# Product brief: 630 A busbar trunking section

**Who needs it and why**
- Electrical contractors who feed switchgear and large loads in buildings where a cable run would take too much room.
- The product is a short, straight, rigid length of enclosed low-voltage busbar trunking, with the joint that connects it to the next section.

**Electrical**
- Three phases and a full neutral, 630 A at 400 V and 50 Hz, in air of 40 °C.
- Enclosure no more than 55 K above the air.
- Insulation for 1000 V and an 8 kV impulse.
- Short circuit: 30 kA for 1 s from full load, 63 kA peak. No conductor above 200 °C afterwards.
- Earth fault: 18 kA for 1 s.
- To IEC 61439-6.

**Size and mass**
- At most 145 mm wide and 130 mm high.
- Each section adds 0.65 to 0.85 m to the run.
- At most 12 kg, so that one person can lift it overhead.

**Installation**
- Hangs level or runs up a riser.
- Connects to an identical section. One fitter makes the electrical joint in 10 minutes with ordinary spanners.
- Each joint takes up at least ±7 mm of length error on site.
- The next section may arrive 4 mm high or low.
- Joint covers are a separate product, fitted from outside. They carry the earth across the joint, so the section needs fixing and earthing points for them.

**Environment**
- IP54 once the joint covers are on.
- Carries 900 N on top, as for heavy mechanical loads.

**Commercial**
- 4,000 sections a year.
- Factory cost of at most €300 each.

**Design reasoning**

## What a short circuit asks of the copper

Rated current is the easy case. A fault of 30 kA for 1 s, starting from bars at about 75 °C, sets the section. I take copper flat of 50 x 5 with 2 mm edge radii, which is 247 mm². The seat that anchors each bar leaves about 237 mm² of it. At 126.6 A/mm² the copper there reaches 309.5 × exp((126.6/226)²) − 234.5 = 189 °C, even if it keeps all its heat. By the same sum, bars 45 high would reach 224 °C at the seat and 209 °C elsewhere, both above the limit. The taller bars and their splice plates cost 0.8 kg of copper.

Aluminium would need about 345 mm² at the seat for the same limit, or 7.2 mm of thickness at this height. It is lighter and cheaper, but it widens stack and joint by 9 mm, and its contact faces need plating that holds over an oxide. I spend the money on copper and save it elsewhere.

## Bars face to face, not in air

Three loaded bars lose about 101 W/m hot (3 × 630² × 0.085 mΩ/m). That heat has to leave through the two outer faces, 2 × 50 mm high, at about 1,010 W/m². Across 8 mm of still air it would need some 270 K by conduction alone, so an air-spaced run depends on convection and a larger case.

I press the bars together instead. Each carries 0.5 mm of PTFE film, which leaves 1 mm between phases. Polyester film is cheaper but is not made for 200 °C. A heat-conducting silicone sponge, 1.5 mm thick and squeezed to 1, lies between the stack and each side of the housing. It drops 1,010 × 0.001/0.55 = 1.8 K.

## Holding 63 kA apart

At the peak an outer bar is pushed outward. The ceiling for wide, close bars is μ0·i²/2h = 50 kN/m, or 24 kN over a housing of 490 mm, which is what the joint's 250 mm leaves of the 740 mm that each section adds. Two extruded channels of 6061-T6 with 4 mm webs take it, tied by seven pairs of M6 bolts 78.5 mm apart. Each bolt sees about 50 × 0.0785/2 = 2.0 kN. At 3.5 N m it is preloaded to 3.5/(0.2 × 0.006) = 2.9 kN, so the webs stay closed if the sponge's push and creep in the pads take less than 0.9 kN of it. What the pads keep after long heat is to be tested.

That preload must not crush the film. The bolts pass through glass-polyester pads on the stack's edges, 26 mm wide, and the webs close on these. The pads set the squeeze and the sponge follows the stack.

Friction alone would have to hold the bars in a riser, and it fades as film beds in. So the lower middle pad gives way to a round glass-epoxy bush, which lies in a 2 mm seat in each bar's edge. The price is a smaller copper section there. The bush also sets the height of the housing, 111 mm over the covers: in one of 106 it would strike the channels' nut rails.

## One joint for four conductors

Separate lap joints need a bolt head, a nut and 8 mm of air between phases, a pitch of about 30 mm. They also need at least four bolts, tightened between the bars. That costs fitting time and a wide fan of bars.

I use a pack with two M8 bolts through everything. The bars fan out to a pitch of 17 mm, which leaves 12 mm of air between bare blades. Each blade slides between two copper splice plates of 3 x 49.5. Together these give 297 mm², 1.2 times the bar, at the middle of the pack where they carry the current alone.

Moulded insulators separate the phases, and glass-epoxy sleeves cover the bolts. Each nut takes 20 N m, about 14 kN at a nut factor of 0.18, as these bolts lack the tie bolts' locking coat. Disc springs keep the force up: with an estimated 22 kN/mm for springs, bolt and stack, 0.15 mm of settling leaves 10.7 kN.

A 14 mm notch in each blade passes round a 13 mm spacer on the bolt, which is also the depth stop. The notch flares to 22 mm at its mouth, so a blade 4.5 mm high or low still finds the spacer. The insulators have a throat 65 mm tall for the 50 mm blade. Ribs over and under the section's own blades keep the slack pack level.

## Why the housing is 128 wide

The stack needs only 34 mm over the webs. The joint needs more: its bolts end 56 mm from the middle, flush with their nuts, then come 6 mm of room and a 2 mm earthing side plate. That makes 64 mm a side. The channels' flanges point outward and carry two folded covers, so the housing is an I-beam with open sides that air can reach.

Channels and covers together are about 1,600 mm² of aluminium and serve as the earth conductor. A tinned block at each corner carries a boss tapped M8 for the side plate, lugs tapped M5 for the other joint covers, and a wall that closes the trough beside the web. The lower cover has weep holes, because its upturned lips would hold water.

## Processes at 4,000 a year

- **Bars:** cut from stock flat, offset at both ends, milled at notches, bevels and seat, then tinned. Film is wound on after forming.
- **Channels and end blocks:** extruded and sawn. The channel's profile includes slots for square nuts, because the cover bolts stand too near the webs for a spanner.
- **Covers:** 2 mm 5052 sheet, laser cut and folded. Both use one cutting program; the lower adds the weep holes.
- **Insulators:** compression moulded in glass-filled polyester (BMC), with 1° of draft. The cost aim decides that the three inner ones share one shape and so one mould.
- **Splice and pressure plates:** pierced and blanked in one stroke.
- **Pads, bush, spacers, sleeves:** sawn from laminate bar, rod or tube, with no moulds to pay for.

Bolts, nuts, washers, bonded seals and the aramid tape over the bars' outer bends are bought.

## Order of assembly

1. Form, tin and wrap the bars; tape their knees.
2. Stick a liner on each web. Lay pads and bush in one channel on a fixture, stack the four bars with their seats on the bush, and add the second channel.
3. Fit the tie bolts, then the end blocks with their clamp bolts.
4. Slide in the square nuts and fill the hollows with sealant. Add seals and covers, then seal round the end walls.
5. Bond the splice plates into their insulators, build the pack on its bolts and slide it onto the blades.
6. Test the insulation and earth, then label.

The outer nut stays finger tight until the next section is in. Full torque on empty slots would crush the spacers.

## Check against the brief

The model that follows has no key against a wrongly turned section, and this holds up its release.

- **630 A, 55 K rise:** to be tested. The outline alone, 0.48 m² a metre at 10 W/m²K, gives about 21 K.
- **200 °C after 30 kA for 1 s:** to be tested. The sum above gives 189 °C at the anchor seat, but from an estimated 75 °C. Bars that start above about 83 °C would pass the limit there and need more copper. Elsewhere the bar carries 121.7 A/mm² and reaches 309.5 × exp((121.7/226)²) − 234.5 = 179 °C, again if it keeps all its heat. The joint's notched blades and pierced splice plates are not in these sums and must be worked out too.
- **63 kA peak:** to be tested. The bolts hold, but an outer bar sinks into its sponge and bends its blade to an estimated 230 MPa at most, against 260.
- **1000 V, 8 kV:** to be tested. With a moulding of tracking index 600, 1000 V needs 12.5 mm of creepage. I estimate 13 mm between phases, 1 + 9.5 + 3.5 = 14 mm to the pressure plates, and 1 + 11 + 1 = 13 mm over a spacer's end, along the bolt sleeve and over its end to the bolt. Outer insulators 2 mm thinner and sleeves 4 mm shorter would leave only 12 and 11 mm for the last two. With so little to spare, all three must be measured on moulded parts. The impulse is to be tested.
- **18 kA earth fault:** to be tested with the joint covers. Until they are on, the joint is not earthed and must not be live.
- **Width and height:** met, 128 and 121 mm over the bolt heads.
- **Length added:** met, 740 mm on the stops and 756 at full adjustment.
- **12 kg:** to be weighed. I now estimate 11.6 kg, above my first estimate of 9.3, which leaves only 0.4 kg.
- **±7 mm:** met, ±8, if the fitter centres the pack between the two sections. With a blade 8 mm off its stop about 2,160 mm² of contact remains, of 2,810.
- **4 mm high or low:** met, 4.5.
- **Level or up a riser:** not shown. The bush anchors the bars, but hangers and riser supports are not in the model yet and must be worked out.
- **10-minute joint:** to be tested. There are two nuts, each with a second spanner on the bolt head.
- **900 N on top:** to be tested. The cover lies on both channels along its whole length.
- **IP54:** to be tested with joint covers. A run laid on its side does not drain.
- **IEC 61439-6:** open until every verification in it is done, beyond the tests named here.
- **€300:** not costed. The shared insulator mould, the common cover program and the sawn insulating parts serve it.

A joint that cannot be made wrongly is missed. Only the phase labels, above and below, warn against fitting a section upside down, which would put phase A on the neutral. So would turning it end for end, as the pack fits either end. The joint must be keyed so that it refuses a section turned in either way, yet still takes a rightly turned one 4 mm high or low. A stop near the top of the joint at one end of each section, and near the bottom at the other, would do this, as a wrongly turned section brings its stop against its neighbour's. The stops' length, their stiffness and their room under the joint covers are still to be worked out.

One trade-off remains: the pack comes off only after the neighbouring section is drawn back.

design.py (build123d, millimetres) builds the pieces and their assembly, and ends with product, the parts list, where each made piece names the folder of its shop programs. Its other words: bodies: what moves as one, the first standing still; joins: how the copies of a body hold; joints: a tree, each at 0 in the pose drawn; after: joints that move first; holds_by: the pair that keeps a setting, or hand, or load; stops: copies that meet at the end of a range; order: each copy with the way it comes from, and how far; show: about six seconds of the product at work; comes_out: pulls right out; in_place: wound, tied or threaded where it sits; carries: the load of its use; yearly: how many are made in a year; spec: the ratings, loads, sizes and flows of such a product; tools: tool points with their payload. Part 1 of 2:

FILE: design.py
"""Dense busbar trunking: a straight 630 A section of four copper bars, with its two-bolt joint pack."""

from math import radians, sqrt, tan

from build123d import *


# x runs along the bars toward the bare blades, y across them toward phase A.

# Bars: flat copper 50 x 5 to EN 13601; the blades are the maker's own mate under IEC 61439-6
BAR_T = 5
BAR_H = 50
BAR_EDGE_R = 2
BAR_BEND_R = 8
BLADE_PITCH = 17
KNEE_X = 305  # where the blades turn parallel again
TIP_X = 368
OUTER_ANGLE, INNER_ANGLE = 20, 10
TIP_BEVEL_L, TIP_BEVEL_ANGLE = 5, 15
NOTCH_W = 14  # passes round the spacer of a joint bolt
LEAD_L, LEAD_W = 10, 4

# Insulation of the stack
WRAP_T = 0.5  # four layers of PTFE film, which outlasts 30 kA for 1 s from full load
WRAP_END_X = 308
OUTER_TAPE_L, INNER_TAPE_L = 26, 10  # the film runs on over each bar's first bend; tape covers the rest
LAP_L, LAP_T = 10, 0.25  # the tape's lap on the film lies in the open, where the bars stand apart
STACK_PITCH = BAR_T + 2 * WRAP_T
STACK_W, STACK_H = 4 * STACK_PITCH, BAR_H + 2 * WRAP_T
INNER_OFFSET = (BLADE_PITCH - STACK_PITCH) / 2
OUTER_OFFSET = 3 * INNER_OFFSET
LINER_T, LINER_GAP = 1.5, 1  # free and squeezed: the two liners follow a stack 0.4 thick or thin, and press it with 3 kN
FILM_CORNER_R = 1

# Covers
HOUSING_L, HOUSING_W = 490, 128
HOUSING_H = 111
COVER_T, COVER_BEND_R = 2, 2
COVER_LIP, LIP_CORNER = 15, 3  # the lower lip ends below the tie bolts and the earth joint; its corners are clipped
COVER_BOLT_PITCH, COVER_BOLT_Y = 168, 17.5
COVER_BOLT_XS = (-COVER_BOLT_PITCH, 0, COVER_BOLT_PITCH)
SLOT_FROM_END, SLOT_Y, SLOT_L, SLOT_W = 25, 39, 11, 6  # for the M5 bolts of the joint covers
SLOT_X = HOUSING_L / 2 - SLOT_FROM_END
M6_HOLE = 6.6
WEEP_D, WEEP_PITCH, WEEP_Y = 8, 195, 49  # drain the lower cover's troughs, clear of the joint covers

# Side channels, with a nut rail and a seal along each edge
CHANNEL_H = HOUSING_H - 2 * COVER_T
WEB_Y = STACK_W / 2 + LINER_GAP
WEB_T = 4  # bears the bars' thrust in a short circuit
FLANGE_T, FLANGE_W = 3.5, 18
RAIL_W, RAIL_H = 14.5, 11.5
NUT_SLOT_W, NUT_SLOT_H = 10.5, 7.5  # for DIN 557 M6 nuts
SEAL_SIDE = 3
SEAL_Y = WEB_Y + FLANGE_W - SEAL_SIDE / 2  # flush with the flange's tip, where the wall seals bond to it
REBATE_W, REBATE_DEPTH = 3.5, 2  # the cover squeezes the seal by a third
PROFILE_R = 0.5
WEB_H = CHANNEL_H - 2 * RAIL_H
RAIL_Z = (CHANNEL_H - RAIL_H) / 2

# Edge pads, and the bolts that tie the channels together through them (3.5 N m, 2.9 kN each)
PAD_L, PAD_H = 19, 13
PAD_W = 2 * WEB_Y  # the webs close on the pads, which set the liners' squeeze and keep the bolts' force off the film
TIE_Z = (STACK_H + PAD_H) / 2
CROSS_BOLT_PITCH = 78.5  # holds the webs against the 63 kA peak of a short circuit
CROSS_BOLT_XS = [k * CROSS_BOLT_PITCH for k in range(-3, 4)]
TIE_XS, CLAMP_X = CROSS_BOLT_XS[1:-1], CROSS_BOLT_XS[-1]  # the last at each end also hold the end blocks

# Anchor: a bush on the lower middle tie bolt lies in a seat in each bar's edge; the bars expand from there toward both ends
ANCHOR_D, ANCHOR_BORE, ANCHOR_SEAT_R = 17, 6.2, 10
ANCHOR_DEPTH = (ANCHOR_D - PAD_H) / 2
ANCHOR_CROWN_R = 4  # the seat is rounded across the bar, to spare the film
LINER_NOTCH = 2.5  # clears the bush

# End blocks, whose walls shut the room beside each web, and the sealant under the covers
BLOCK_END_X, BLOCK_T, BLOCK_R = 254, 8.5, 1.5
WALL_T, WALL_SEAM = 3, 2
BLOCK_L, BLOCK_NOSE_L = 29, 8.5
NOSE_RELIEF = 1  # behind the web's inner face, so that a block bears on its web alone
WALL_X = BLOCK_END_X - BLOCK_L  # the covers' slots lie outside the joint's room, the clamp bolts inside it
TROUGH_W = HOUSING_W / 2 - COVER_T - WEB_Y
WALL_W, WALL_H = TROUGH_W - WALL_SEAM, CHANNEL_H - 2 * WALL_SEAM
LUG_L, LUG_W, LUG_H = 11, 10, 11  # one under each cover slot, tapped M5: the joint covers go on from outside, without nuts
LUG_Y = SLOT_Y - WEB_Y
PLUG_X, PLUG_T = 240, 10
PAD_TOP_Z = STACK_H / 2 + PAD_H

# Earth terminals: a joint's flat side plate, 2 x 77, lies between the covers' lips and flush with them, on a boss tapped M8 at each end
LAND_W, LAND_T, LAND_R = 7, 3, 6.5  # the wall's rim, on which the side plate's gasket closes
GASKET_GAP = 2  # the boss stands so far proud of the land: with the plate down on metal, sponge of 3 is squeezed by a third
BOSS_L, BOSS_H, BOSS_T = 20, 25, 14
LAND_X = WALL_X + WALL_T - LAND_W
BOSS_X, BOSS_Y = LAND_X - 2 * PROFILE_R, WALL_W + GASKET_GAP
EARTH_X = BOSS_X - BOSS_L / 2

# Labels: length along the run, width, place
LABEL_T, RATING_T = 0.2, 0.5
RATING_L, RATING_W, RATING_X = 47, 85, 64
NOTICE_L, NOTICE_W, NOTICE_X = 60, 116, -87
STRIP_L, STRIP_W, STRIP_X = 20, 78, 184
STICKER_D, STICKER_X, STICKER_Y = 27, 110, -41

# Joint pack, pushed home on the blades
PACK_X = -370
JOINT_BOLT_PITCH = 46
INSULATOR_L = 117
INSULATOR_H, INSULATOR_R = 79, 4
MIDDLE_T, MIDDLE_NOSE, MIDDLE_TAPER = 12.5, 7.5, 12
OUTER_T, OUTER_NOSE, OUTER_TAPER = 9.5, 5.5, 11
SHOULDER_R = 30  # blends each taper into the face
DRAFT = 1
GROOVE_Y, GROOVE_L, GROOVE_W, GROOVE_DEPTH = 36, 84, 3, 3.5  # lengthen the creepage path
LIP_D, LIP_H = 18, 2.5  # locate the plates and keep them off the bolts
SEAT_PLAY = 0.4
THROAT_W, THROAT_PLAY = 65, 1  # the blades' way through an insulator: only copper grips them, even 5 high or low
SPLICE_L = 96
SPLICE_H, SPLICE_T = BAR_H - 0.5, 3
WELL_PITCH, WELL_L, WELL_W, WELL_DEPTH = 41, 32, 6, 0.5  # hold the adhesive under a splice plate, which lies hard on the floor round them
RIB_Y = SPLICE_H / 2 + SEAT_PLAY  # the guide rib stands 0.25 off the blade's edge, with its draft
RIB_START_X, RIB_KNEE_X, RIB_END_X, RIB_FLARE = 4, 46, 56, 3
RIB_W, RIB_H = 3, 4  # its width, and its height over the contact face
SPLICE_BEVEL_L, SPLICE_BEVEL_ANGLE = 2, 30
PRESSURE_L, PRESSURE_FACE_Y = 100, 39.5
PRESSURE_H, PRESSURE_T = BAR_H, 4  # spreads a spring's force over the contacts
PLATE_R, PLATE_HOLE = 4, LIP_D + 0.6
SLEEVE_D, SLEEVE_BORE, SLEEVE_L = 10.5, 8.5, 2 * PRESSURE_FACE_Y  # ends 1.5 under the springs' crowns
SLEEVE_HOLE = 10.9
SPACER_D = 13
SPACER_BORE = 11
SPACER_PLAY = 0.6  # leaves the bolts' force to the contacts, even on a spacer sawn 0.3 long
SPACER_L = BAR_T + 2 * (SPLICE_T - LIP_H) - SPACER_PLAY
SPRING_D, SPRING_H = 30, 4.5
SPRING_PRELOAD = 0.03  # about 2 kN on the inner bolt as shipped; at the fitter's torque it closes by 0.24 and presses with 14 kN
SPRING_FREE_H = SPRING_H + SPRING_PRELOAD
SPRING_BORE, SPRING_CROWN_D, SPRING_T, SPRING_LAND = 8.4, 12, 3, 0.4  # bears 24 kN, more than its bolt
JOINT_TORQUE = 20  # N m on each nut, with both sections in the pack; until then the outer nut is only finger tight

BLADE_YS = [(k - 1.5) * BLADE_PITCH for k in range(4)]  # N, C, B, A
JOINT_BOLT_XS = (PACK_X + JOINT_BOLT_PITCH / 2, PACK_X - JOINT_BOLT_PITCH / 2)
MIDDLE_FLOOR = (BLADE_PITCH - BAR_T) / 2 - SPLICE_T
POCKET_DEPTH = MIDDLE_T / 2 - MIDDLE_FLOOR
THROAT_DEPTH = POCKET_DEPTH - SPLICE_T + THROAT_PLAY
OUTER_Y = 2 * BLADE_PITCH - (MIDDLE_T - OUTER_T) / 2
PRESSURE_Y = PRESSURE_FACE_Y - PRESSURE_T
CROWN_Y = PRESSURE_FACE_Y + SPRING_H
NOTCH_ROOT_X = -JOINT_BOLT_XS[0] - SPACER_D / 2  # the depth stop
PACK_TRAVEL = 70

# Standard parts
M5, M5_PITCH = 5, 0.8
M6, M6_AF, M6_HEAD_H, M6_NUT_H = 6, 10, 4, 5.2
M8, M8_AF, M8_HEAD_H, M8_PITCH = 8, 13, 5.3, 1.25
TALL_NUT_H, TALL_NUT_R, SQUARE_NUT_H = 12, 11, 5
JOINT_BOLT_L = 100  # ends flush with its nut, which holds 11 of its thread
COVER_BOLT_L, TIE_BOLT_L, CLAMP_BOLT_L, EARTH_BOLT_L = 12, 45, 55, 16
BOLT_POINT = 0.6
M6_WASHER_BORE, M8_WASHER_BORE = 6.4, 8.4
WASHER_D, WASHER_T = 12, 1.6
M6_CONICAL_D, M6_CONICAL_T, M8_CONICAL_D, M8_CONICAL_T = 14, 1.5, 18, 2
BONDED_BORE, BONDED_D, BONDED_T = 6.7, 11, 1
NUT_TURNS = 9  # until a joint nut is off its bolt

# Heights above the floor, on which the heads of the lower cover bolts lie
AXIS_Z = M6_HEAD_H + BONDED_T + HOUSING_H / 2
TOP_Z = AXIS_Z + HOUSING_H / 2


def offset_points(offset, angle, end_x):
    """The corners of a bar's centre line, where it sets out toward +z on the way to its blade."""
    return [(KNEE_X - offset / tan(radians(angle)), 0), (KNEE_X, offset), (end_x, offset)]


def centre_line(points):
    with BuildLine(Plane.XZ) as line:
        FilletPolyline(points, radius=BAR_BEND_R + BAR_T / 2)
    return line.wire()


def bar_section(film=0):
    """The section of a bar, with so much film on it."""
    with BuildSketch() as section:
        RectangleRounded(BAR_H + 2 * film, BAR_T + 2 * film, BAR_EDGE_R + film)
    return section.sketch


def bar_path(offset, angle, end_x):
    half = offset_points(offset, angle, end_x)
    return centre_line([(-x, z) for x, z in reversed(half)] + half)


def stretch(path, start, end, film=0):
    """The bar between two distances along its path, with so much film on it."""
    way = path.trim(start / path.length, end / path.length)
    section = bar_section(film)
    with BuildPart() as part:
        sweep(Plane(way @ 0, x_dir=(0, 1, 0), z_dir=way % 0) * section, path=way)
    return part.part


def anchor_seat(film=0):
    """The saddle-shaped hollow in the middle of a bar's edge."""
    crown_y = BAR_H / 2 - ANCHOR_DEPTH - ANCHOR_CROWN_R
    with BuildPart() as part:
        with BuildSketch(Plane.XZ.offset(-crown_y)):
            with Locations((0, -ANCHOR_CROWN_R - ANCHOR_SEAT_R)):
                Circle(ANCHOR_SEAT_R - film)
        revolve(axis=Axis((0, crown_y, 0), (1, 0, 0)), revolution_arc=180)
    return part.part


def bar(offset, angle):
    path = bar_path(offset, angle, TIP_X)
    flat, seat = stretch(path, 0, path.length), anchor_seat()
    bevel = TIP_BEVEL_L * tan(radians(TIP_BEVEL_ANGLE))
    with BuildPart() as part:
        add(flat)
        # Seat for the anchor bush
        add(seat, mode=Mode.SUBTRACT)
        # Lead-in on both faces of each tip
        with BuildSketch(Plane.XZ.shift_origin((0, 0, offset))):
            Polygon((TIP_X - TIP_BEVEL_L, BAR_T / 2), (TIP_X, BAR_T / 2 - bevel), (TIP_X, BAR_T), align=None)
            mirror(about=Plane.XZ)
            mirror(about=Plane.YZ)
        extrude(amount=BAR_H, both=True, mode=Mode.SUBTRACT)
        # Notch for a joint bolt, between two tapered prongs
        with BuildSketch(Plane.XY.offset(offset)):
            for edge, way in ((NOTCH_W / 2, 1), (BAR_H / 2, -1)):
                Polygon([(TIP_X - LEAD_L, edge), (TIP_X, edge), (TIP_X, edge + way * LEAD_W)][::way], align=None)
            mirror(about=Plane.XZ)
            with Locations((TIP_X, 0)):
                SlotOverall(2 * (TIP_X - NOTCH_ROOT_X), NOTCH_W)
            mirror(about=Plane.YZ)
        extrude(amount=BAR_T, both=True, mode=Mode.SUBTRACT)
    return part.part


def make_outer_bar():
    """Conductors A and N."""
    return bar(OUTER_OFFSET, OUTER_ANGLE)


def make_inner_bar():
    """Conductors B and C."""
    return bar(INNER_OFFSET, INNER_ANGLE)


def bar_wrap(offset, angle, tape_l):
    """The film on a bar, in one length through the housing and over the first bends, dressed into the anchor's seat."""
    path = bar_path(offset, angle, WRAP_END_X)
    wrapped, bare = (stretch(path, tape_l, path.length - tape_l, film) - anchor_seat(film) for film in (WRAP_T, 0))
    with BuildPart() as part:
        add(wrapped)
        add(bare, mode=Mode.SUBTRACT)
    return part.part


def make_outer_bar_wrap():
    return bar_wrap(OUTER_OFFSET, OUTER_ANGLE, OUTER_TAPE_L)


def make_inner_bar_wrap():
    return bar_wrap(INNER_OFFSET, INNER_ANGLE, INNER_TAPE_L)


def end_tape(offset, angle, tape_l):
    """Adhesive tape, wound by hand from just past a bar's knee back onto the end of its film."""
    path = centre_line([(x - KNEE_X, z - offset) for x, z in reversed(offset_points(offset, angle, WRAP_END_X))])
    step, end = tape_l - WRAP_T, tape_l + LAP_L
    outside = [stretch(path, 0, step, WRAP_T), stretch(path, step, end, WRAP_T + LAP_T)]
    inside = [stretch(path, 0, tape_l), stretch(path, tape_l, end, WRAP_T)]
    with BuildPart() as part:
        add(outside)
        add(inside, mode=Mode.SUBTRACT)
    return part.part


def make_outer_end_tape():
    return end_tape(OUTER_OFFSET, OUTER_ANGLE, OUTER_TAPE_L)


def make_inner_end_tape():
    return end_tape(INNER_OFFSET, INNER_ANGLE, INNER_TAPE_L)


def make_liner():
    # Sponge sheet between the stack and a web: it keeps the bars pressed together as their film beds, and passes their heat
    # It stands at its free size, sunk into the web that squeezes it
    with BuildPart() as part:
        with BuildSketch() as outline:
            Rectangle(2 * BLOCK_END_X, BAR_H)
            with Locations((0, BAR_H / 2)):
                Rectangle(ANCHOR_D, 2 * LINER_NOTCH, mode=Mode.SUBTRACT)
            fillet(outline.vertices(), FILM_CORNER_R)
        extrude(amount=LINER_T)
    return part.part


def make_edge_pad():
    # Insulating block on the upper or lower edge of the stack, round each cross bolt
    with BuildPart() as part:
        Box(PAD_L, PAD_H, PAD_W)
        Hole(M6_HOLE / 2)
    return part.part


def make_anchor_bush():
    # Takes the place of one pad, and keys all four bars to the housing
    return ring(ANCHOR_BORE, ANCHOR_D, PAD_W)


def channel_section():
    """The web's inner face lies on the vertical axis; the flanges point outward."""
    with BuildSketch() as section:
        Rectangle(WEB_T, CHANNEL_H / 2, align=Align.MIN)
        with Locations((0, CHANNEL_H / 2)):
            Rectangle(FLANGE_W, FLANGE_T, align=(Align.MIN, Align.MAX))
        with Locations((FLANGE_W, CHANNEL_H / 2)):
            Rectangle(REBATE_W, REBATE_DEPTH, align=Align.MAX, mode=Mode.SUBTRACT)
        with Locations((COVER_BOLT_Y - WEB_Y, RAIL_Z)):
            Rectangle(RAIL_W, RAIL_H)
            Rectangle(NUT_SLOT_W, NUT_SLOT_H, mode=Mode.SUBTRACT)
            Rectangle(M6_HOLE, RAIL_H, align=(Align.CENTER, Align.MIN), mode=Mode.SUBTRACT)
        mirror(about=Plane.XZ)
        fillet(section.vertices(), PROFILE_R)
    return section.sketch


def make_side_channel():
    # Presses the stack, sheds its heat and is the protective conductor
    section = channel_section()
    with BuildPart() as part:
        extrude(Plane.YZ * section, amount=HOUSING_L / 2, both=True)
        with Locations(Plane.XZ):
            with Locations([(x, z) for x in CROSS_BOLT_XS for z in (-TIE_Z, TIE_Z)]):
                Hole(M6_HOLE / 2)
    return part.part


def make_cover_seal():
    # Sponge strip that shuts the seam between a flange and its cover
    # It stands at its free size, sunk into the cover that squeezes it
    with BuildPart() as part:
        Box(HOUSING_L, SEAL_SIDE, SEAL_SIDE, align=(Align.CENTER, Align.CENTER, Align.MIN))
    return part.part


def block_section():
    """The tail lies on a channel's web; the nose reaches round the web's end; the wall stands out to the gasket land and the earth boss."""
    end, wall = BLOCK_END_X - CLAMP_X, WALL_X - CLAMP_X
    with BuildSketch() as section:
        with Locations((end, BLOCK_T)):
            Rectangle(BLOCK_L, BLOCK_T - WEB_T, align=Align.MAX)
            Rectangle(BLOCK_NOSE_L, BLOCK_T - NOSE_RELIEF, align=Align.MAX)
        # Wall, land, boss and lugs lie under the cover
        with Locations((wall + WALL_T, WALL_W)):
            Rectangle(WALL_T, WALL_W - WEB_T, align=Align.MAX)
            Rectangle(WALL_X + WALL_T - BOSS_X, BOSS_T - GASKET_GAP, align=Align.MAX)
        with Locations((BOSS_X - CLAMP_X, BOSS_Y)):
            Rectangle(BOSS_L, BOSS_T, align=Align.MAX)
        with Locations((wall, LUG_Y)):
            Rectangle(LUG_L, LUG_W, align=(Align.MAX, Align.CENTER))
        fillet(section.vertices().sort_by(Axis.X)[:-2], PROFILE_R)
        fillet(section.vertices().group_by(Axis.X)[-1], BLOCK_R)
    return section.sketch


def trough_steps(seam):
    """The corners of rail and flange, from the web's inner face and the bars' middle, so far clear of each."""
    return ((COVER_BOLT_Y + RAIL_W / 2 - WEB_Y + seam, WEB_H / 2 - seam),
            (FLANGE_W + seam, CHANNEL_H / 2 - FLANGE_T - seam))


def trough_section(seam, width, top):
    """The upper half of the room beside a web, less a seam along the channel's rail and flange."""
    (rail_y, rail_z), (flange_y, flange_z) = trough_steps(seam)
    with BuildSketch() as section:
        Polygon((0, 0), (width, 0), (width, top), (flange_y, top),
                (flange_y, flange_z), (rail_y, flange_z), (rail_y, rail_z), (0, rail_z), align=None)
    return section.sketch


def make_end_block():
    section, outline = block_section(), trough_section(WALL_SEAM, BOSS_Y, CHANNEL_H / 2)
    wall, land_back, boss_back = WALL_X - CLAMP_X, WALL_W - LAND_T, BOSS_Y - BOSS_T
    with BuildPart() as part:
        extrude(section, amount=CHANNEL_H / 2, both=True)
        with BuildSketch(Plane.YZ):
            add(outline)
            mirror(about=Plane.XZ)
        extrude(amount=BLOCK_L + BOSS_L, both=True, mode=Mode.INTERSECT)
        # Seam under each cover, which only the lugs reach
        with BuildSketch(Plane.XY.offset(WALL_H / 2), Plane.XY.offset(-CHANNEL_H / 2)):
            Rectangle(HOUSING_W, HOUSING_W)
            with Locations((wall, LUG_Y)):
                Rectangle(BOSS_L, LUG_W + WALL_SEAM, align=(Align.MAX, Align.CENTER), mode=Mode.SUBTRACT)
        extrude(amount=WALL_SEAM, mode=Mode.SUBTRACT)
        # The boss is cut back to its height, and the land is hollowed out behind
        with BuildSketch(Plane.YZ.offset(LAND_X - CLAMP_X)):
            with Locations((boss_back, 0)):
                Rectangle(BOSS_T, HOUSING_H, align=(Align.MIN, Align.CENTER))
                Rectangle(BOSS_T, BOSS_H, align=(Align.MIN, Align.CENTER), mode=Mode.SUBTRACT)
        extrude(amount=-BLOCK_L, mode=Mode.SUBTRACT)
        with BuildSketch(Plane.YZ.offset(wall)) as hollow:
            with Locations((land_back, BOSS_H / 2)):
                Rectangle(land_back - boss_back + WALL_SEAM, HOUSING_H / 2, align=(Align.MAX, Align.MIN))
            fillet(hollow.vertices().group_by(Axis.X)[-1].sort_by(Axis.Y)[0], LAND_R)
            mirror(about=Plane.XZ)
            # Gap between the two lugs
            with Locations((LUG_Y, 0)):
                Rectangle(LUG_W + WALL_SEAM, CHANNEL_H - 2 * LUG_H)
        extrude(amount=-BOSS_L, mode=Mode.SUBTRACT)
        with Locations(Plane.XZ):
            with GridLocations(0, 2 * TIE_Z, 1, 2):
                Hole(M6_HOLE / 2)
            with Locations((EARTH_X - CLAMP_X, 0)):
                Hole(M8 / 2)
        with Locations((SLOT_X - CLAMP_X, LUG_Y)):
            Hole(M5 / 2)
    return part.part


def make_wall_seal():
    # A bead of sealant round an end block's wall, bonded to the channel, the side of the cover seal and the cover
    wall, channel = trough_section(WALL_SEAM, WALL_W, WALL_H / 2), channel_section()
    (_, rail_z), _ = trough_steps(WALL_SEAM)
    with BuildPart() as part:
        with BuildSketch() as bead:
            with Locations((TROUGH_W, CHANNEL_H / 2)):
                Rectangle(TROUGH_W - WEB_T, CHANNEL_H / 2 - rail_z, align=Align.MAX)
            fillet(bead.vertices().group_by(Axis.Y)[-1].sort_by(Axis.X)[-1], COVER_BEND_R)
            add([wall, channel], mode=Mode.SUBTRACT)
            # It ends at the lip's edge, at the cover seal and at the nut rail
            with Locations((WALL_W, HOUSING_H / 2 - COVER_LIP)):
                Rectangle(WALL_SEAM, COVER_LIP, align=(Align.MIN, Align.MAX), mode=Mode.SUBTRACT)
            with Locations((0, CHANNEL_H / 2)):
                Rectangle(FLANGE_W, REBATE_DEPTH, align=(Align.MIN, Align.MAX), mode=Mode.SUBTRACT)
            with Locations((COVER_BOLT_Y - WEB_Y, RAIL_Z)):
                Rectangle(NUT_SLOT_W, NUT_SLOT_H, mode=Mode.SUBTRACT)
        extrude(amount=WALL_T / 2, both=True)
    return part.part


def make_cover():
    """The outer face lies at z = 0, and the long edges are turned down."""
    with BuildPart() as part:
        with BuildSketch(Plane.YZ) as section:
            Rectangle(HOUSING_W, COVER_LIP, align=(Align.CENTER, Align.MAX))
            with Locations((0, -COVER_T)):
                Rectangle(HOUSING_W - 2 * COVER_T, COVER_LIP, align=(Align.CENTER, Align.MAX), mode=Mode.SUBTRACT)
            fillet(section.vertices().group_by(Axis.Y)[-2], COVER_BEND_R)
            fillet(section.vertices().group_by(Axis.Y)[-1], COVER_BEND_R + COVER_T)
        extrude(amount=HOUSING_L / 2, both=True)
        with Locations([(x, y) for x in COVER_BOLT_XS for y in (-COVER_BOLT_Y, COVER_BOLT_Y)]):
            Hole(M6_HOLE / 2)
        with BuildSketch():
            with GridLocations(2 * SLOT_X, 2 * SLOT_Y, 2, 2):
                SlotOverall(SLOT_L, SLOT_W, rotation=90)
        extrude(amount=-COVER_T, mode=Mode.SUBTRACT)
        chamfer(part.edges().filter_by(Axis.Y).group_by(Axis.Z)[0], LIP_CORNER)
    return part.part


def make_lower_cover():
    # The same cover, with three weep holes along each trough
    cover = make_cover()
    with BuildPart() as part:
        add(cover)
        with GridLocations(WEEP_PITCH, 2 * WEEP_Y, 3, 2):
            Hole(WEEP_D / 2)
    return part.part


def blank(length, width, thickness):
    with BuildPart() as part:
        with BuildSketch():
            RectangleRounded(length, width, FILM_CORNER_R)
        extrude(amount=thickness)
    return part.part


def plug(foot_w, foot_h, stem_w, height):
    """Sealant that fills a room shaped like an upturned T; it is struck level with the rails at y = 0."""
    with BuildPart() as part:
        with BuildSketch() as outline:
            with Locations((0, -height)):
                Rectangle(foot_w, foot_h, align=(Align.CENTER, Align.MIN))
                Rectangle(stem_w, height, align=(Align.CENTER, Align.MIN))
            fillet(outline.vertices(), PROFILE_R)
        extrude(amount=PLUG_T / 2, both=True)
    return part.part


def make_end_plug():
    # Shuts the hollow between the last pad and its cover against draught
    return plug(PAD_W, WEB_H / 2 - PAD_TOP_Z, 2 * COVER_BOLT_Y - RAIL_W, CHANNEL_H / 2 - PAD_TOP_Z)


def make_slot_plug():
    # Shuts the end of a nut slot against draught, and keeps the nuts in
    return plug(NUT_SLOT_W, NUT_SLOT_H, M6_HOLE, (RAIL_H + NUT_SLOT_H) / 2)


def make_rating_plate():
    return blank(RATING_L, RATING_W, RATING_T)


def make_notice_label():
    return blank(NOTICE_L, NOTICE_W, LABEL_T)


def make_phase_strip():
    # The lower cover has a pair too, so that the phase order can be read from below
    return blank(STRIP_L, STRIP_W, LABEL_T)


def make_round_sticker():
    with BuildPart() as part:
        with BuildSketch():
            Circle(STICKER_D / 2)
        extrude(amount=LABEL_T)
    return part.part


def insulator_blank(thickness, nose, taper):
    """A plate parted at z = 0, whose ends taper to a round nose that leads the blades in."""
    end = INSULATOR_L / 2
    upper = [(end, nose / 2), (end - taper, thickness / 2), (taper - end, thickness / 2), (-end, nose / 2)]
    with BuildPart() as part:
        with BuildSketch():
            RectangleRounded(INSULATOR_L, INSULATOR_H, INSULATOR_R)
        extrude(amount=thickness, both=True, taper=DRAFT)
        with BuildSketch(Plane.XZ) as side:
            Polygon(upper + [(-x, -z) for x, z in upper], align=None)
            fillet([v for v in side.vertices() if abs(v.X) > end - taper / 2], nose / 2)
            fillet([v for v in side.vertices() if abs(v.X) < end - taper / 2], SHOULDER_R)
        extrude(amount=INSULATOR_H, both=True, mode=Mode.INTERSECT)
    return part.part


def insulator(thickness, nose, taper, seats, live_faces):
    """seats: (face, floor, length, height) for each plate that it carries; live faces get a throat, grooves, wells and a rib."""
    body = insulator_blank(thickness, nose, taper)
    guide = [(RIB_START_X, RIB_Y), (RIB_KNEE_X, RIB_Y), (RIB_END_X, RIB_Y + RIB_FLARE)]
    with BuildPart() as part:
        add(body)
        for face in live_faces:
            with BuildSketch(face.offset(thickness / 2 - THROAT_DEPTH)):
                Rectangle(INSULATOR_L, THROAT_W)
            extrude(amount=thickness, taper=-DRAFT, mode=Mode.SUBTRACT)
            with BuildSketch(face.offset(thickness / 2)):
                with GridLocations(0, 2 * GROOVE_Y, 1, 2):
                    SlotOverall(GROOVE_L, GROOVE_W)
            extrude(amount=-GROOVE_DEPTH, taper=DRAFT, mode=Mode.SUBTRACT)
        for face, floor, length, height in seats:
            with BuildSketch(face.offset(floor)):
                RectangleRounded(length + 2 * SEAT_PLAY, height + 2 * SEAT_PLAY, PLATE_R)
            extrude(amount=thickness, taper=-DRAFT, mode=Mode.SUBTRACT)
            with BuildSketch(face.offset(floor)):
                with GridLocations(JOINT_BOLT_PITCH, 0, 2, 1):
                    Circle(LIP_D / 2)
            extrude(amount=LIP_H, taper=DRAFT)
        for face in live_faces:
            floor = face.offset(thickness / 2 - POCKET_DEPTH)
            with BuildSketch(floor):
                with GridLocations(WELL_PITCH, 0, 3, 1):
                    SlotOverall(WELL_L, WELL_W, rotation=90)
            extrude(amount=-WELL_DEPTH, taper=DRAFT, mode=Mode.SUBTRACT)
            # The two faces of a slot bring a rib over and a rib under the section's own blade, which keep the slack pack level
            with BuildSketch(floor):
                Polygon(guide + [(x, y + RIB_W) for x, y in reversed(guide)], align=None)
            extrude(amount=SPLICE_T + RIB_H, taper=DRAFT)
        with BuildSketch():
            with GridLocations(JOINT_BOLT_PITCH, 0, 2, 1):
                Circle(SLEEVE_HOLE / 2)
        extrude(amount=thickness, both=True, taper=-DRAFT, mode=Mode.SUBTRACT)
    return part.part


UPPER_FACE, LOWER_FACE = Plane.XY, Plane.XY.rotated((180, 0, 0))


def make_middle_insulator():
    """Carries a splice plate on each face."""
    faces = (UPPER_FACE, LOWER_FACE)
    seats = [(face, MIDDLE_FLOOR, SPLICE_L, SPLICE_H) for face in faces]
    return insulator(MIDDLE_T, MIDDLE_NOSE, MIDDLE_TAPER, seats, faces)


def make_outer_insulator():
    """Carries a splice plate below and a pressure plate above."""
    seats = [(LOWER_FACE, OUTER_T / 2 - POCKET_DEPTH, SPLICE_L, SPLICE_H), (UPPER_FACE, PRESSURE_Y - OUTER_Y, PRESSURE_L, PRESSURE_H)]
    return insulator(OUTER_T, OUTER_NOSE, OUTER_TAPER, seats, [LOWER_FACE])


def plate_sketch(length, height):
    with BuildSketch() as outline:
        RectangleRounded(length, height, PLATE_R)
        with GridLocations(JOINT_BOLT_PITCH, 0, 2, 1):
            Circle(PLATE_HOLE / 2, mode=Mode.SUBTRACT)
    return outline.sketch


def make_splice_plate():
    """The upper face is the contact, with a lead-in at each end."""
    outline = plate_sketch(SPLICE_L, SPLICE_H)
    end, bevel = SPLICE_L / 2, SPLICE_BEVEL_L * tan(radians(SPLICE_BEVEL_ANGLE))
    with BuildPart() as part:
        extrude(outline, amount=SPLICE_T)
        with BuildSketch(Plane.XZ):
            Polygon((end - SPLICE_BEVEL_L, SPLICE_T), (end, SPLICE_T - bevel), (end, SPLICE_T), align=None)
            mirror(about=Plane.YZ)
        extrude(amount=SPLICE_H, both=True, mode=Mode.SUBTRACT)
    return part.part


def make_pressure_plate():
    outline = plate_sketch(PRESSURE_L, PRESSURE_H)
    with BuildPart() as part:
        extrude(outline, amount=PRESSURE_T)
    return part.part


def spring_faces(height):
    """The hollow and the crowned face of a disc spring of that height, each from the bore to the rim."""
    bore, crown, rim = SPRING_BORE / 2, SPRING_CROWN_D / 2, SPRING_D / 2
    under = height - SPRING_T
    return ([(bore, under), (crown - SPRING_LAND, under), (rim - SPRING_LAND, 0), (rim, 0)],
            [(bore, height), (crown, height), (rim, SPRING_T)])


def make_disc_spring():
    """A cone from bore to rim: the rim stands on z = 0, and the face of the nut or bolt head bears on the land round the bore."""
    hollow, crowned = spring_faces(SPRING_H)
    with BuildPart() as part:
        with BuildSketch(Plane.XZ):
            Polygon(*hollow, *reversed(crowned), align=None)
        revolve(axis=Axis.Z)
    return part.part


def ring(bore, outside, length):
    with BuildPart() as part:
        with BuildSketch():
            Circle(outside / 2)
            Circle(bore / 2, mode=Mode.SUBTRACT)
        extrude(amount=length)
    return part.part


def make_spacer():
    """Holds two insulators and their bonded plates apart while the slot is empty, and stops the blade that enters; a thermoset, as it touches hot copper."""
    return ring(SPACER_BORE, SPACER_D, SPACER_L)


def make_bolt_sleeve():
    return ring(SLEEVE_BORE, SLEEVE_D, SLEEVE_L)


def hexagon(across_flats, height):
    """A bolt head or nut blank, its corners chamfered at 30 degrees."""
    flat = across_flats / 2
    drop = flat / 4 * tan(radians(30))
    with BuildPart() as part:
        with BuildSketch():
            RegularPolygon(flat, 6, major_radius=False)
        extrude(amount=height)
        with BuildSketch(Plane.XZ):
            Polygon((0, 0), (flat, 0), (1.25 * flat, drop), (1.25 * flat, height - drop), (flat, height), (0, height), align=None)
        revolve(axis=Axis.Z, mode=Mode.INTERSECT)
    return part.part


def hex_bolt(d, length, across_flats, head_height):
    head = hexagon(across_flats, head_height)
    with BuildPart() as part:
        add(head)
        Cylinder(d / 2, length, align=(Align.CENTER, Align.CENTER, Align.MAX))
        chamfer(part.edges().group_by(Axis.Z)[0], BOLT_POINT)
    return part.part


def hex_nut(d, across_flats, height):
    body = hexagon(across_flats, height)
    with BuildPart() as part:
        add(body)
        Hole(d / 2)
    return part.part


def make_cover_bolt():
    return hex_bolt(M6, COVER_BOLT_L, M6_AF, M6_HEAD_H)


def make_tie_bolt():
    return hex_bolt(M6, TIE_BOLT_L, M6_AF, M6_HEAD_H)


def make_clamp_bolt():
    return hex_bolt(M6, CLAMP_BOLT_L, M6_AF, M6_HEAD_H)


def make_joint_bolt():
    return hex_bolt(M8, JOINT_BOLT_L, M8_AF, M8_HEAD_H)


def make_earth_bolt():
    # Clamps the joint's side plate or link on an earth boss; until then it rides in the boss's back with its washer
    return hex_bolt(M8, EARTH_BOLT_L, M8_AF, M8_HEAD_H)


def make_nut():
    return hex_nut(M6, M6_AF, M6_NUT_H)


def make_joint_nut():
    """Its flat end bears on the spring; the other end is domed."""
    body = hex_nut(M8, M8_AF, TALL_NUT_H)
    with BuildPart() as part:
        add(body)
        with Locations((0, 0, TALL_NUT_H - sqrt(TALL_NUT_R ** 2 - (M8 / 2 + BOLT_POINT) ** 2))):
            Sphere(TALL_NUT_R, mode=Mode.INTERSECT)
    return part.part


def make_square_nut():
    with BuildPart() as part:
        Box(M6_AF, M6_AF, SQUARE_NUT_H, align=(Align.CENTER, Align.CENTER, Align.MIN))
        Hole(M6 / 2)
    return part.part


def make_washer():
    return ring(M6_WASHER_BORE, WASHER_D, WASHER_T)


def make_spring_washer():
    # A conical washer that keeps the end blocks pressed on the webs as pads and film settle; it stays partly dished under its nut
    return ring(M6_WASHER_BORE, M6_CONICAL_D, M6_CONICAL_T)


def make_earth_washer():
    # A conical washer that keeps the earth joint tight; it stays partly dished under its bolt
    return ring(M8_WASHER_BORE, M8_CONICAL_D, M8_CONICAL_T)


def make_bonded_seal():
    # A steel ring with a rubber lip; it shuts the hole under each cover bolt, and under the head and the nut of each tie bolt
    return ring(BONDED_BORE, BONDED_D, BONDED_T)


def across(x, y, z=0, way=1):
    """A place z above the bars' centre line, with the piece's own z along +y (way 1) or -y (way -1)."""
    return Location((x, y, AXIS_Z + z), (-90 * way, 0, 0))

WAYS = (-1, 1)
CENTRE = Location((0, 0, AXIS_Z))
HALVES = (CENTRE, CENTRE * Rot(180, 0, 0))  # upper and lower
SIDES = (CENTRE, CENTRE * Rot(0, 0, 180))  # beside A and beside N
ENDS = (Location(), Rot(0, 180, 0))
LINER_PLACES, OUTER_PLACES, INNER_PLACES = ([side * Pos(0, k * STACK_PITCH, 0) * Rot(-90, 0, 0) for side in reversed(SIDES)]
                                            for k in (2, 1.5, 0.5))  # notches and seats down
OUTER_KNEES, INNER_KNEES = ([Rot(0, 0, turn) * Pos(KNEE_X, 0, offset) for turn in (0, 180)] for offset in (OUTER_OFFSET, INNER_OFFSET))
PAD_PLACES = [across(x, 0, z) for z in (TIE_Z, -TIE_Z) for x in CROSS_BOLT_XS if (x, z) != (0, -TIE_Z)]
COVER_BOLT_PLACES = [half * Pos(x, y, HOUSING_H / 2) for half in HALVES for x in COVER_BOLT_XS for y in (-COVER_BOLT_Y, COVER_BOLT_Y)]
PLUG_PLACES = [half * Pos(way * PLUG_X, 0, CHANNEL_H / 2) * Location(Plane.YZ) for half in HALVES for way in WAYS]
TIES = [(x, WEB_Y + WEB_T, z) for x in TIE_XS for z in (-TIE_Z, TIE_Z)]  # x, half the grip, z
CLAMPS = [(x, WEB_Y + BLOCK_T, z) for x in (-CLAMP_X, CLAMP_X) for z in (-TIE_Z, TIE_Z)]
BLOCK_PLACES = [half * end * Pos(CLAMP_X, WEB_Y, 0) for half in HALVES for end in ENDS]
WALL_PLACES = [place * Pos(WALL_X + WALL_T / 2 - CLAMP_X, 0, 0) * end * Location(Plane.YZ) for place in BLOCK_PLACES for end in ENDS]
EARTH_PLACES = [place * Pos(EARTH_X - CLAMP_X, BOSS_Y - BOSS_T, 0) * Location(Plane.XZ) for place in BLOCK_PLACES]

if __name__ == "__main__":
    outer_bar, inner_bar = make_outer_bar(), make_inner_bar()
    outer_bar_wrap, inner_bar_wrap = make_outer_bar_wrap(), make_inner_bar_wrap()
    outer_end_tape, inner_end_tape = make_outer_end_tape(), make_inner_end_tape()
    liner, edge_pad, side_channel, end_block = make_liner(), make_edge_pad(), make_side_channel(), make_end_block()
    cover_seal, phase_strip = make_cover_seal(), make_phase_strip()
    end_plug, slot_plug, wall_seal = make_end_plug(), make_slot_plug(), make_wall_seal()
    earth_bolt, earth_washer = make_earth_bolt(), make_earth_washer()
    middle_insulator, outer_insulator, splice_plate = make_middle_insulator(), make_outer_insulator(), make_splice_plate()
    spacer, bolt_sleeve, pressure_plate, disc_spring = make_spacer(), make_bolt_sleeve(), make_pressure_plate(), make_disc_spring()
    cover_bolt, bonded_seal, square_nut = make_cover_bolt(), make_bonded_seal(), make_square_nut()
    tie_bolt, clamp_bolt, washer, spring_washer, nut = make_tie_bolt(), make_clamp_bolt(), make_washer(), make_spring_washer(), make_nut()
    joint_bolt, joint_nut = make_joint_bolt(), make_joint_nut()
    assembly = Compound(children=[
        *[place * outer_bar for place in OUTER_PLACES],  # Outer bar
        *[place * inner_bar for place in INNER_PLACES],  # Inner bar
        *[place * outer_bar_wrap for place in OUTER_PLACES],  # Outer bar wrap
        *[place * inner_bar_wrap for place in INNER_PLACES],  # Inner bar wrap
        *[place * knee * outer_end_tape for place in OUTER_PLACES for knee in OUTER_KNEES],  # Outer end tape
        *[place * knee * inner_end_tape for place in INNER_PLACES for knee in INNER_KNEES],  # Inner end tape
        *[place * liner for place in LINER_PLACES],  # Liner
        *[place * edge_pad for place in PAD_PLACES],  # Edge pad
        across(0, -PAD_W / 2, -TIE_Z) * make_anchor_bush(),  # Anchor bush-1
        *[side * Pos(0, WEB_Y, 0) * side_channel for side in SIDES],  # Side channel
        *[place * end_block for place in BLOCK_PLACES],  # End block
        *[place * earth_washer for place in EARTH_PLACES],  # Earth washer
        *[place * Pos(0, 0, M8_CONICAL_T) * earth_bolt for place in EARTH_PLACES],  # Earth bolt
        *[place * wall_seal for place in WALL_PLACES],  # Wall seal
        Location((0, 0, TOP_Z)) * make_cover(),  # Cover-1
        Location((0, 0, TOP_Z - HOUSING_H), (180, 0, 0)) * make_lower_cover(),  # Lower cover-1
        *[half * Pos(0, way * SEAL_Y, CHANNEL_H / 2 - REBATE_DEPTH) * cover_seal for half in HALVES for way in WAYS],  # Cover seal
        *[place * end_plug for place in PLUG_PLACES],  # End plug
        *[place * Pos(way * COVER_BOLT_Y, 0, 0) * slot_plug for place in PLUG_PLACES for way in WAYS],  # Slot plug
        *[place * bonded_seal for place in COVER_BOLT_PLACES],  # Bonded seal
        *[place * Pos(0, 0, BONDED_T) * cover_bolt for place in COVER_BOLT_PLACES],  # Cover bolt
        *[place * Pos(0, 0, -COVER_T - (RAIL_H - NUT_SLOT_H) / 2 - SQUARE_NUT_H) * square_nut for place in COVER_BOLT_PLACES],  # Square nut
        *[across(x, way * grip, z, way) * bonded_seal for way in WAYS for x, grip, z in TIES],  # Bonded seal
        *[across(x, -grip - BONDED_T, z, -1) * tie_bolt for x, grip, z in TIES],  # Tie bolt
        *[across(x, grip + BONDED_T, z) * nut for x, grip, z in TIES],  # Nut
        *[across(x, -grip - WASHER_T, z, -1) * clamp_bolt for x, grip, z in CLAMPS],  # Clamp bolt
        *[across(x, -grip, z, -1) * washer for x, grip, z in CLAMPS],  # Washer
        *[across(x, grip, z) * spring_washer for x, grip, z in CLAMPS],  # Spring washer
        *[across(x, grip + M6_CONICAL_T, z) * nut for x, grip, z in CLAMPS],  # Nut
        Location((RATING_X, 0, TOP_Z)) * make_rating_plate(),  # Rating plate-1
        Location((NOTICE_X, 0, TOP_Z)) * make_notice_label(),  # Notice label-1
        Location((STICKER_X, STICKER_Y, TOP_Z)) * make_round_sticker(),  # Round sticker-1
        *[half * Pos(way * STRIP_X, 0, HOUSING_H / 2) * phase_strip for half in HALVES for way in WAYS],  # Phase strip
        *[across(PACK_X, way * BLADE_PITCH) * middle_insulator for way in WAYS],  # Middle insulator
        across(PACK_X, 0) * middle_insulator,  # Centre insulator-1
        *[across(PACK_X, way * OUTER_Y, way=way) * outer_insulator for way in WAYS],  # Outer insulator
        *[across(PACK_X, y + way * (BAR_T / 2 + SPLICE_T), way=-way) * splice_plate for y in BLADE_YS for way in WAYS],  # Splice plate
        *[across(x, y - (SPACER_L + SPACER_PLAY) / 2) * spacer for y in BLADE_YS for x in JOINT_BOLT_XS],  # Spacer
        *[across(x, -SLEEVE_L / 2) * bolt_sleeve for x in JOINT_BOLT_XS],  # Bolt sleeve
        *[across(PACK_X, way * PRESSURE_Y, way=way) * pressure_plate for way in WAYS],  # Pressure plate
        *[across(x, way * PRESSURE_FACE_Y, way=way) * disc_spring for way in WAYS for x in JOINT_BOLT_XS],  # Disc spring
        *[across(x, -CROWN_Y, way=-1) * joint_bolt for x in JOINT_BOLT_XS],  # Joint bolt
        *[across(x, CROWN_Y) * joint_nut for x in JOINT_BOLT_XS],  # Joint nut
    ])


def copies(name, first, last):
    return [f"{name}-{n}" for n in range(first, last + 1)]


def put(names, way, travel):
    return {"put": names, "from": way, "travel": travel}


def bolting(bolts, under_heads, under_nuts, nuts):
    """Bolts across the housing, from side N."""
    return [put(under_heads, SIDE_N, 60), put(bolts, SIDE_N, 100), put(under_nuts, SIDE_A, 60), put(nuts, SIDE_A, 60)]


def made(folder, material, finish, **more):
    return {"folder": folder, "material": material, "finish": finish, **more}


def tapped(d, pitch, height):
    return [{"male": False, "d": d, "pitch": pitch, "from": [0, 0, 0], "to": [0, 0, height]}]


SIDE_A, SIDE_N, ABOVE, BELOW, BLADE_END, PACK_END = [0, 1, 0], [0, -1, 0], [0, 0, 1], [0, 0, -1], [1, 0, 0], [-1, 0, 0]
YELLOW_ZINC, ORANGE, AMBER, GLASS_EPOXY = "#b0a464 zinc steel", "#de8226 plastic", "#dc9c2a plastic", "#4a2018 plastic"
TAPE = {"bought": "aramid paper adhesive insulating tape 19 x 0.125, class H", "material": "aramid paper",
        "finish": "white plastic", "flexible": True}
CONDUCTORS = {  # bar, wrap, end tapes
    "N": ("Outer bar-1", "Outer bar wrap-1", copies("Outer end tape", 1, 2)),
    "C": ("Inner bar-1", "Inner bar wrap-1", copies("Inner end tape", 1, 2)),
    "B": ("Inner bar-2", "Inner bar wrap-2", copies("Inner end tape", 3, 4)),
    "A": ("Outer bar-2", "Outer bar wrap-2", copies("Outer end tape", 3, 4)),
}
CHANNELS = {  # self-adhesive sponge, slot plugs
    "Side channel-1": (["Liner-2", "Cover seal-2", "Cover seal-3"], (2, 4, 5, 7)),
    "Side channel-2": (["Liner-1", "Cover seal-1", "Cover seal-4"], (1, 3, 6, 8)),
}
END_PADS = (1, 7, 8, 13)
INSULATORS = ["Outer insulator-1", "Middle insulator-1", "Centre insulator-1", "Middle insulator-2", "Outer insulator-2"]
# Each insulator's splice plates, and the side that they lie on
PLATES = {name: [(f"Splice plate-{n}", side) for n, side in ((2 * k, SIDE_N), (2 * k + 1, SIDE_A)) if 1 <= n <= 8] for k, name in enumerate(INSULATORS)}
JOINT_BOLTS = dict(zip(("inner", "outer"), JOINT_BOLT_XS))
NUT_SEATS = {"inner": ["Joint nut-1", "Disc spring-3"], "outer": ["Joint nut-2", "Disc spring-4"]}
LABELS = {"Cover-1": ["Rating plate-1", "Notice label-1", "Round sticker-1", *copies("Phase strip", 1, 2)], "Lower cover-1": copies("Phase strip", 3, 4)}

# The pack's layers, from the bolt heads to the nuts; each insulator goes on as a leaf, with its splice plates
PACK_LAYERS = [copies("Disc spring", 1, 2), ["Pressure plate-1"], ["@leaf 1"], copies("Bolt sleeve", 1, 2)]
for k in range(4):
    PACK_LAYERS += [copies("Spacer", 2 * k + 1, 2 * k + 2), [f"@leaf {k + 2}"]]
PACK_LAYERS += [["Pressure plate-2"], copies("Disc spring", 3, 4)]

# Supply: 400 V, 630 A, three phases and neutral, from the section before; bars and splice plates carry it, and there is no cable.
# Protection: the breaker upstream. Creepage in the pack is 13 between phases and to its bolts, and 14 to its pressure plates, over insulators of tracking index 600.
# Earth: the side channels, with the tinned end blocks bolted on in jointing compound, and the covers on lands left bare of anodising.
# The joint covers are fitted on site. Two tinned side plates carry the earth from boss to boss, with gaskets on the lands and round their long edges;
# top and bottom lap over covers, lips and side plates on gaskets of their own, and are screwed into the lugs. A level run hangs with its weep holes down.
# The pack's bolts and pressure plates are insulated and have no earth: in service they lie inside the earthed joint covers.
product = {
    "name": "Dense busbar trunking section",
    "yearly": 4000,
    "pieces": {
        "Outer bar": made("outer_bar", "copper ETP", "tin"),  # hard drawn, R300
        "Inner bar": made("inner_bar", "copper ETP", "tin"),  # hard drawn, R300
        "Outer bar wrap": made("outer_bar_wrap", "insulation winding", "white plastic", flexible=True),  # PTFE film
        "Inner bar wrap": made("inner_bar_wrap", "insulation winding", "white plastic", flexible=True),  # PTFE film
        "Liner": made("liner", "foam", "white foam"),  # closed-cell, heat-conducting silicone sponge, 0.55 W/m K as squeezed, for 200 C
        "Edge pad": made("edge_pad", "GPO-3 laminate", "#8c3a2e plastic"),
        "Anchor bush": made("anchor_bush", "G10 laminate", GLASS_EPOXY),
        "Side channel": made("side_channel", "aluminium 6061-T6", "aluminium"),
        "End block": made("end_block", "aluminium 6061-T6", "#7c7c78 tin"),
        "Cover": made("cover", "aluminium 5052-H32", "aluminium"),
        "Lower cover": made("lower_cover", "aluminium 5052-H32", "aluminium"),
        "Cover seal": made("cover_seal", "foam", "black foam"),  # closed-cell EPDM sponge
        "End plug": made("end_plug", "cast polyurethane", "grey rubber"),  # non-sag sealant from a cartridge
        "Slot plug": made("slot_plug", "cast polyurethane", "grey rubber"),  # non-sag sealant from a cartridge
        "Wall seal": made("wall_seal", "cast polyurethane", "grey rubber"),  # non-sag sealant from a cartridge
        "Rating plate": made("rating_plate", "aluminium 1050-H14", "#0a6cba paint"),
        "Notice label": made("notice_label", "polyester film", "white plastic"),
        "Round sticker": made("round_sticker", "polyester film", "white plastic"),
        "Phase strip": made("phase_strip", "polyester film", "#e6d028 plastic"),
        "Middle insulator": made("middle_insulator", "BMC", AMBER),
        "Centre insulator": made("middle_insulator", "BMC", ORANGE),
        "Outer insulator": made("outer_insulator", "BMC", ORANGE),
        "Splice plate": made("splice_plate", "copper ETP", "tin"),  # hard rolled, R290
        "Spacer": made("spacer", "filament-wound GRP", GLASS_EPOXY),
        "Bolt sleeve": made("bolt_sleeve", "filament-wound GRP", GLASS_EPOXY),
        "Pressure plate": made("pressure_plate", "structural steel S355", "zinc steel"),
        "Disc spring": made("disc_spring", "spring steel", "zinc steel"),  # preset once at 18 kN after tempering
        # Tape from the roll, in the shape that its four layers take on the bar
        "Outer end tape": {**TAPE, "grams": 1.8},
        "Inner end tape": {**TAPE, "grams": 0.9},
        # All bolts are of grade 8.8; the cover bolts have a locking patch to DIN 267-28 and take 5 N m
        # The tie bolts have a coat to DIN 267-27, which locks and seals the thread in the nut
        "Cover bolt": {"bought": f"ISO4017 M6x{COVER_BOLT_L}", "finish": YELLOW_ZINC},
        "Bonded seal": {"bought": "bonded seal M6, 6.7 x 11 x 1, steel with NBR lip", "material": "steel", "finish": YELLOW_ZINC, "grams": 0.4},
        "Square nut": {"bought": "DIN 557 square nut M6", "material": "steel", "finish": YELLOW_ZINC, "grams": 3, "threads": tapped(M6, 1, SQUARE_NUT_H)},
        "Tie bolt": {"bought": f"ISO4017 M6x{TIE_BOLT_L}", "finish": YELLOW_ZINC},
        "Clamp bolt": {"bought": f"ISO4017 M6x{CLAMP_BOLT_L}", "finish": YELLOW_ZINC},
        "Washer": {"bought": "ISO7089 M6", "finish": YELLOW_ZINC},
        "Spring washer": {"bought": "DIN 6796 conical spring washer M6", "material": "spring steel", "finish": YELLOW_ZINC, "grams": 1.4},
        "Nut": {"bought": "ISO4032 M6", "finish": YELLOW_ZINC},
        "Earth bolt": {"bought": f"ISO4017 M8x{EARTH_BOLT_L}", "finish": YELLOW_ZINC},
        "Earth washer": {"bought": "DIN 6796 conical spring washer M8", "material": "spring steel", "finish": YELLOW_ZINC, "grams": 3},
        "Joint bolt": {"bought": f"ISO4017 M8x{JOINT_BOLT_L}", "finish": YELLOW_ZINC},
        "Joint nut": {"bought": "DIN 6330 tall hexagon nut M8", "material": "steel", "finish": YELLOW_ZINC, "grams": 9, "threads": tapped(M8, M8_PITCH, TALL_NUT_H)},
    },
    "bodies": {
        "section": ["Side channel-1"],
        # Its layers float along the sleeves while the nuts are slack
        "joint pack": [*copies("Disc spring", 1, 4), *copies("Pressure plate", 1, 2), *INSULATORS, *copies("Bolt sleeve", 1, 2),
                       *copies("Splice plate", 1, 8), *copies("Spacer", 1, 8)],
        "inner bolt": ["Joint bolt-1"],
        "outer bolt": ["Joint bolt-2"],
        "inner nut": ["Joint nut-1"],
        "outer nut": ["Joint nut-2"],
    },
    "joins": [*[[tape, conductor, "glue"] for conductor, _, tapes in CONDUCTORS.values() for tape in tapes],  # self-adhesive
              *[[f"End plug-{k}", f"Edge pad-{n}", "glue"] for k, n in enumerate(END_PADS, 1)],
              *[[f"Wall seal-{k + 1}", f"End block-{k // 2 + 1}", "glue"] for k in range(8)],
              *[[sponge, channel, "glue"] for channel, (sponges, _) in CHANNELS.items() for sponge in sponges],
              *[[f"Slot plug-{n}", channel, "glue"] for channel, (_, plugs) in CHANNELS.items() for n in plugs],
              *[[sleeve, "Outer insulator-1", "glue"] for sleeve in copies("Bolt sleeve", 1, 2)],
              *[[plate, name, "glue"] for name, plates in PLATES.items() for plate, _ in plates],  # neutral-cure silicone adhesive for 200 C
              *[[label, cover, "glue"] for cover, labels in LABELS.items() for label in labels]],
    "joints": [
        # The splice plates of all four slots grip their blades; one pair is named
        {"name": "pack", "type": "slide", "on": "section", "moves": "joint pack", "at": [PACK_X, 0, AXIS_Z], "axis": PACK_END,
         "range": [0, PACK_TRAVEL], "comes_out": True, "after": {"inner nut": -360, "outer nut": -360}, "holds_by": ["Splice plate-8", "Outer bar-2"]},
        # A slack bolt turns in its sleeve, and is held with a second spanner
        *[{"name": f"{side} bolt", "type": "hinge", "on": "joint pack", "moves": f"{side} bolt", "at": [x, -CROWN_Y, AXIS_Z], "axis": SIDE_A}
          for side, x in JOINT_BOLTS.items()],
        # A nut tightens toward 0, where it seats on its spring; full torque takes it about half a turn on, as springs and bolt give
        *[{"name": f"{side} nut", "type": "screw", "on": f"{side} bolt", "moves": f"{side} nut", "at": [x, CROWN_Y, AXIS_Z], "axis": SIDE_N,
           "pitch": M8_PITCH, "range": [-360 * NUT_TURNS, 0], "comes_out": True, "holds_by": NUT_SEATS[side]} for side, x in JOINT_BOLTS.items()],
    ],
    "stops": [
        {"joint": "pack", "at": 0, "between": ["Spacer-3", "Inner bar-1"]},
        *[{"joint": f"{side} nut", "at": 0, "between": seat} for side, seat in NUT_SEATS.items()],
    ],
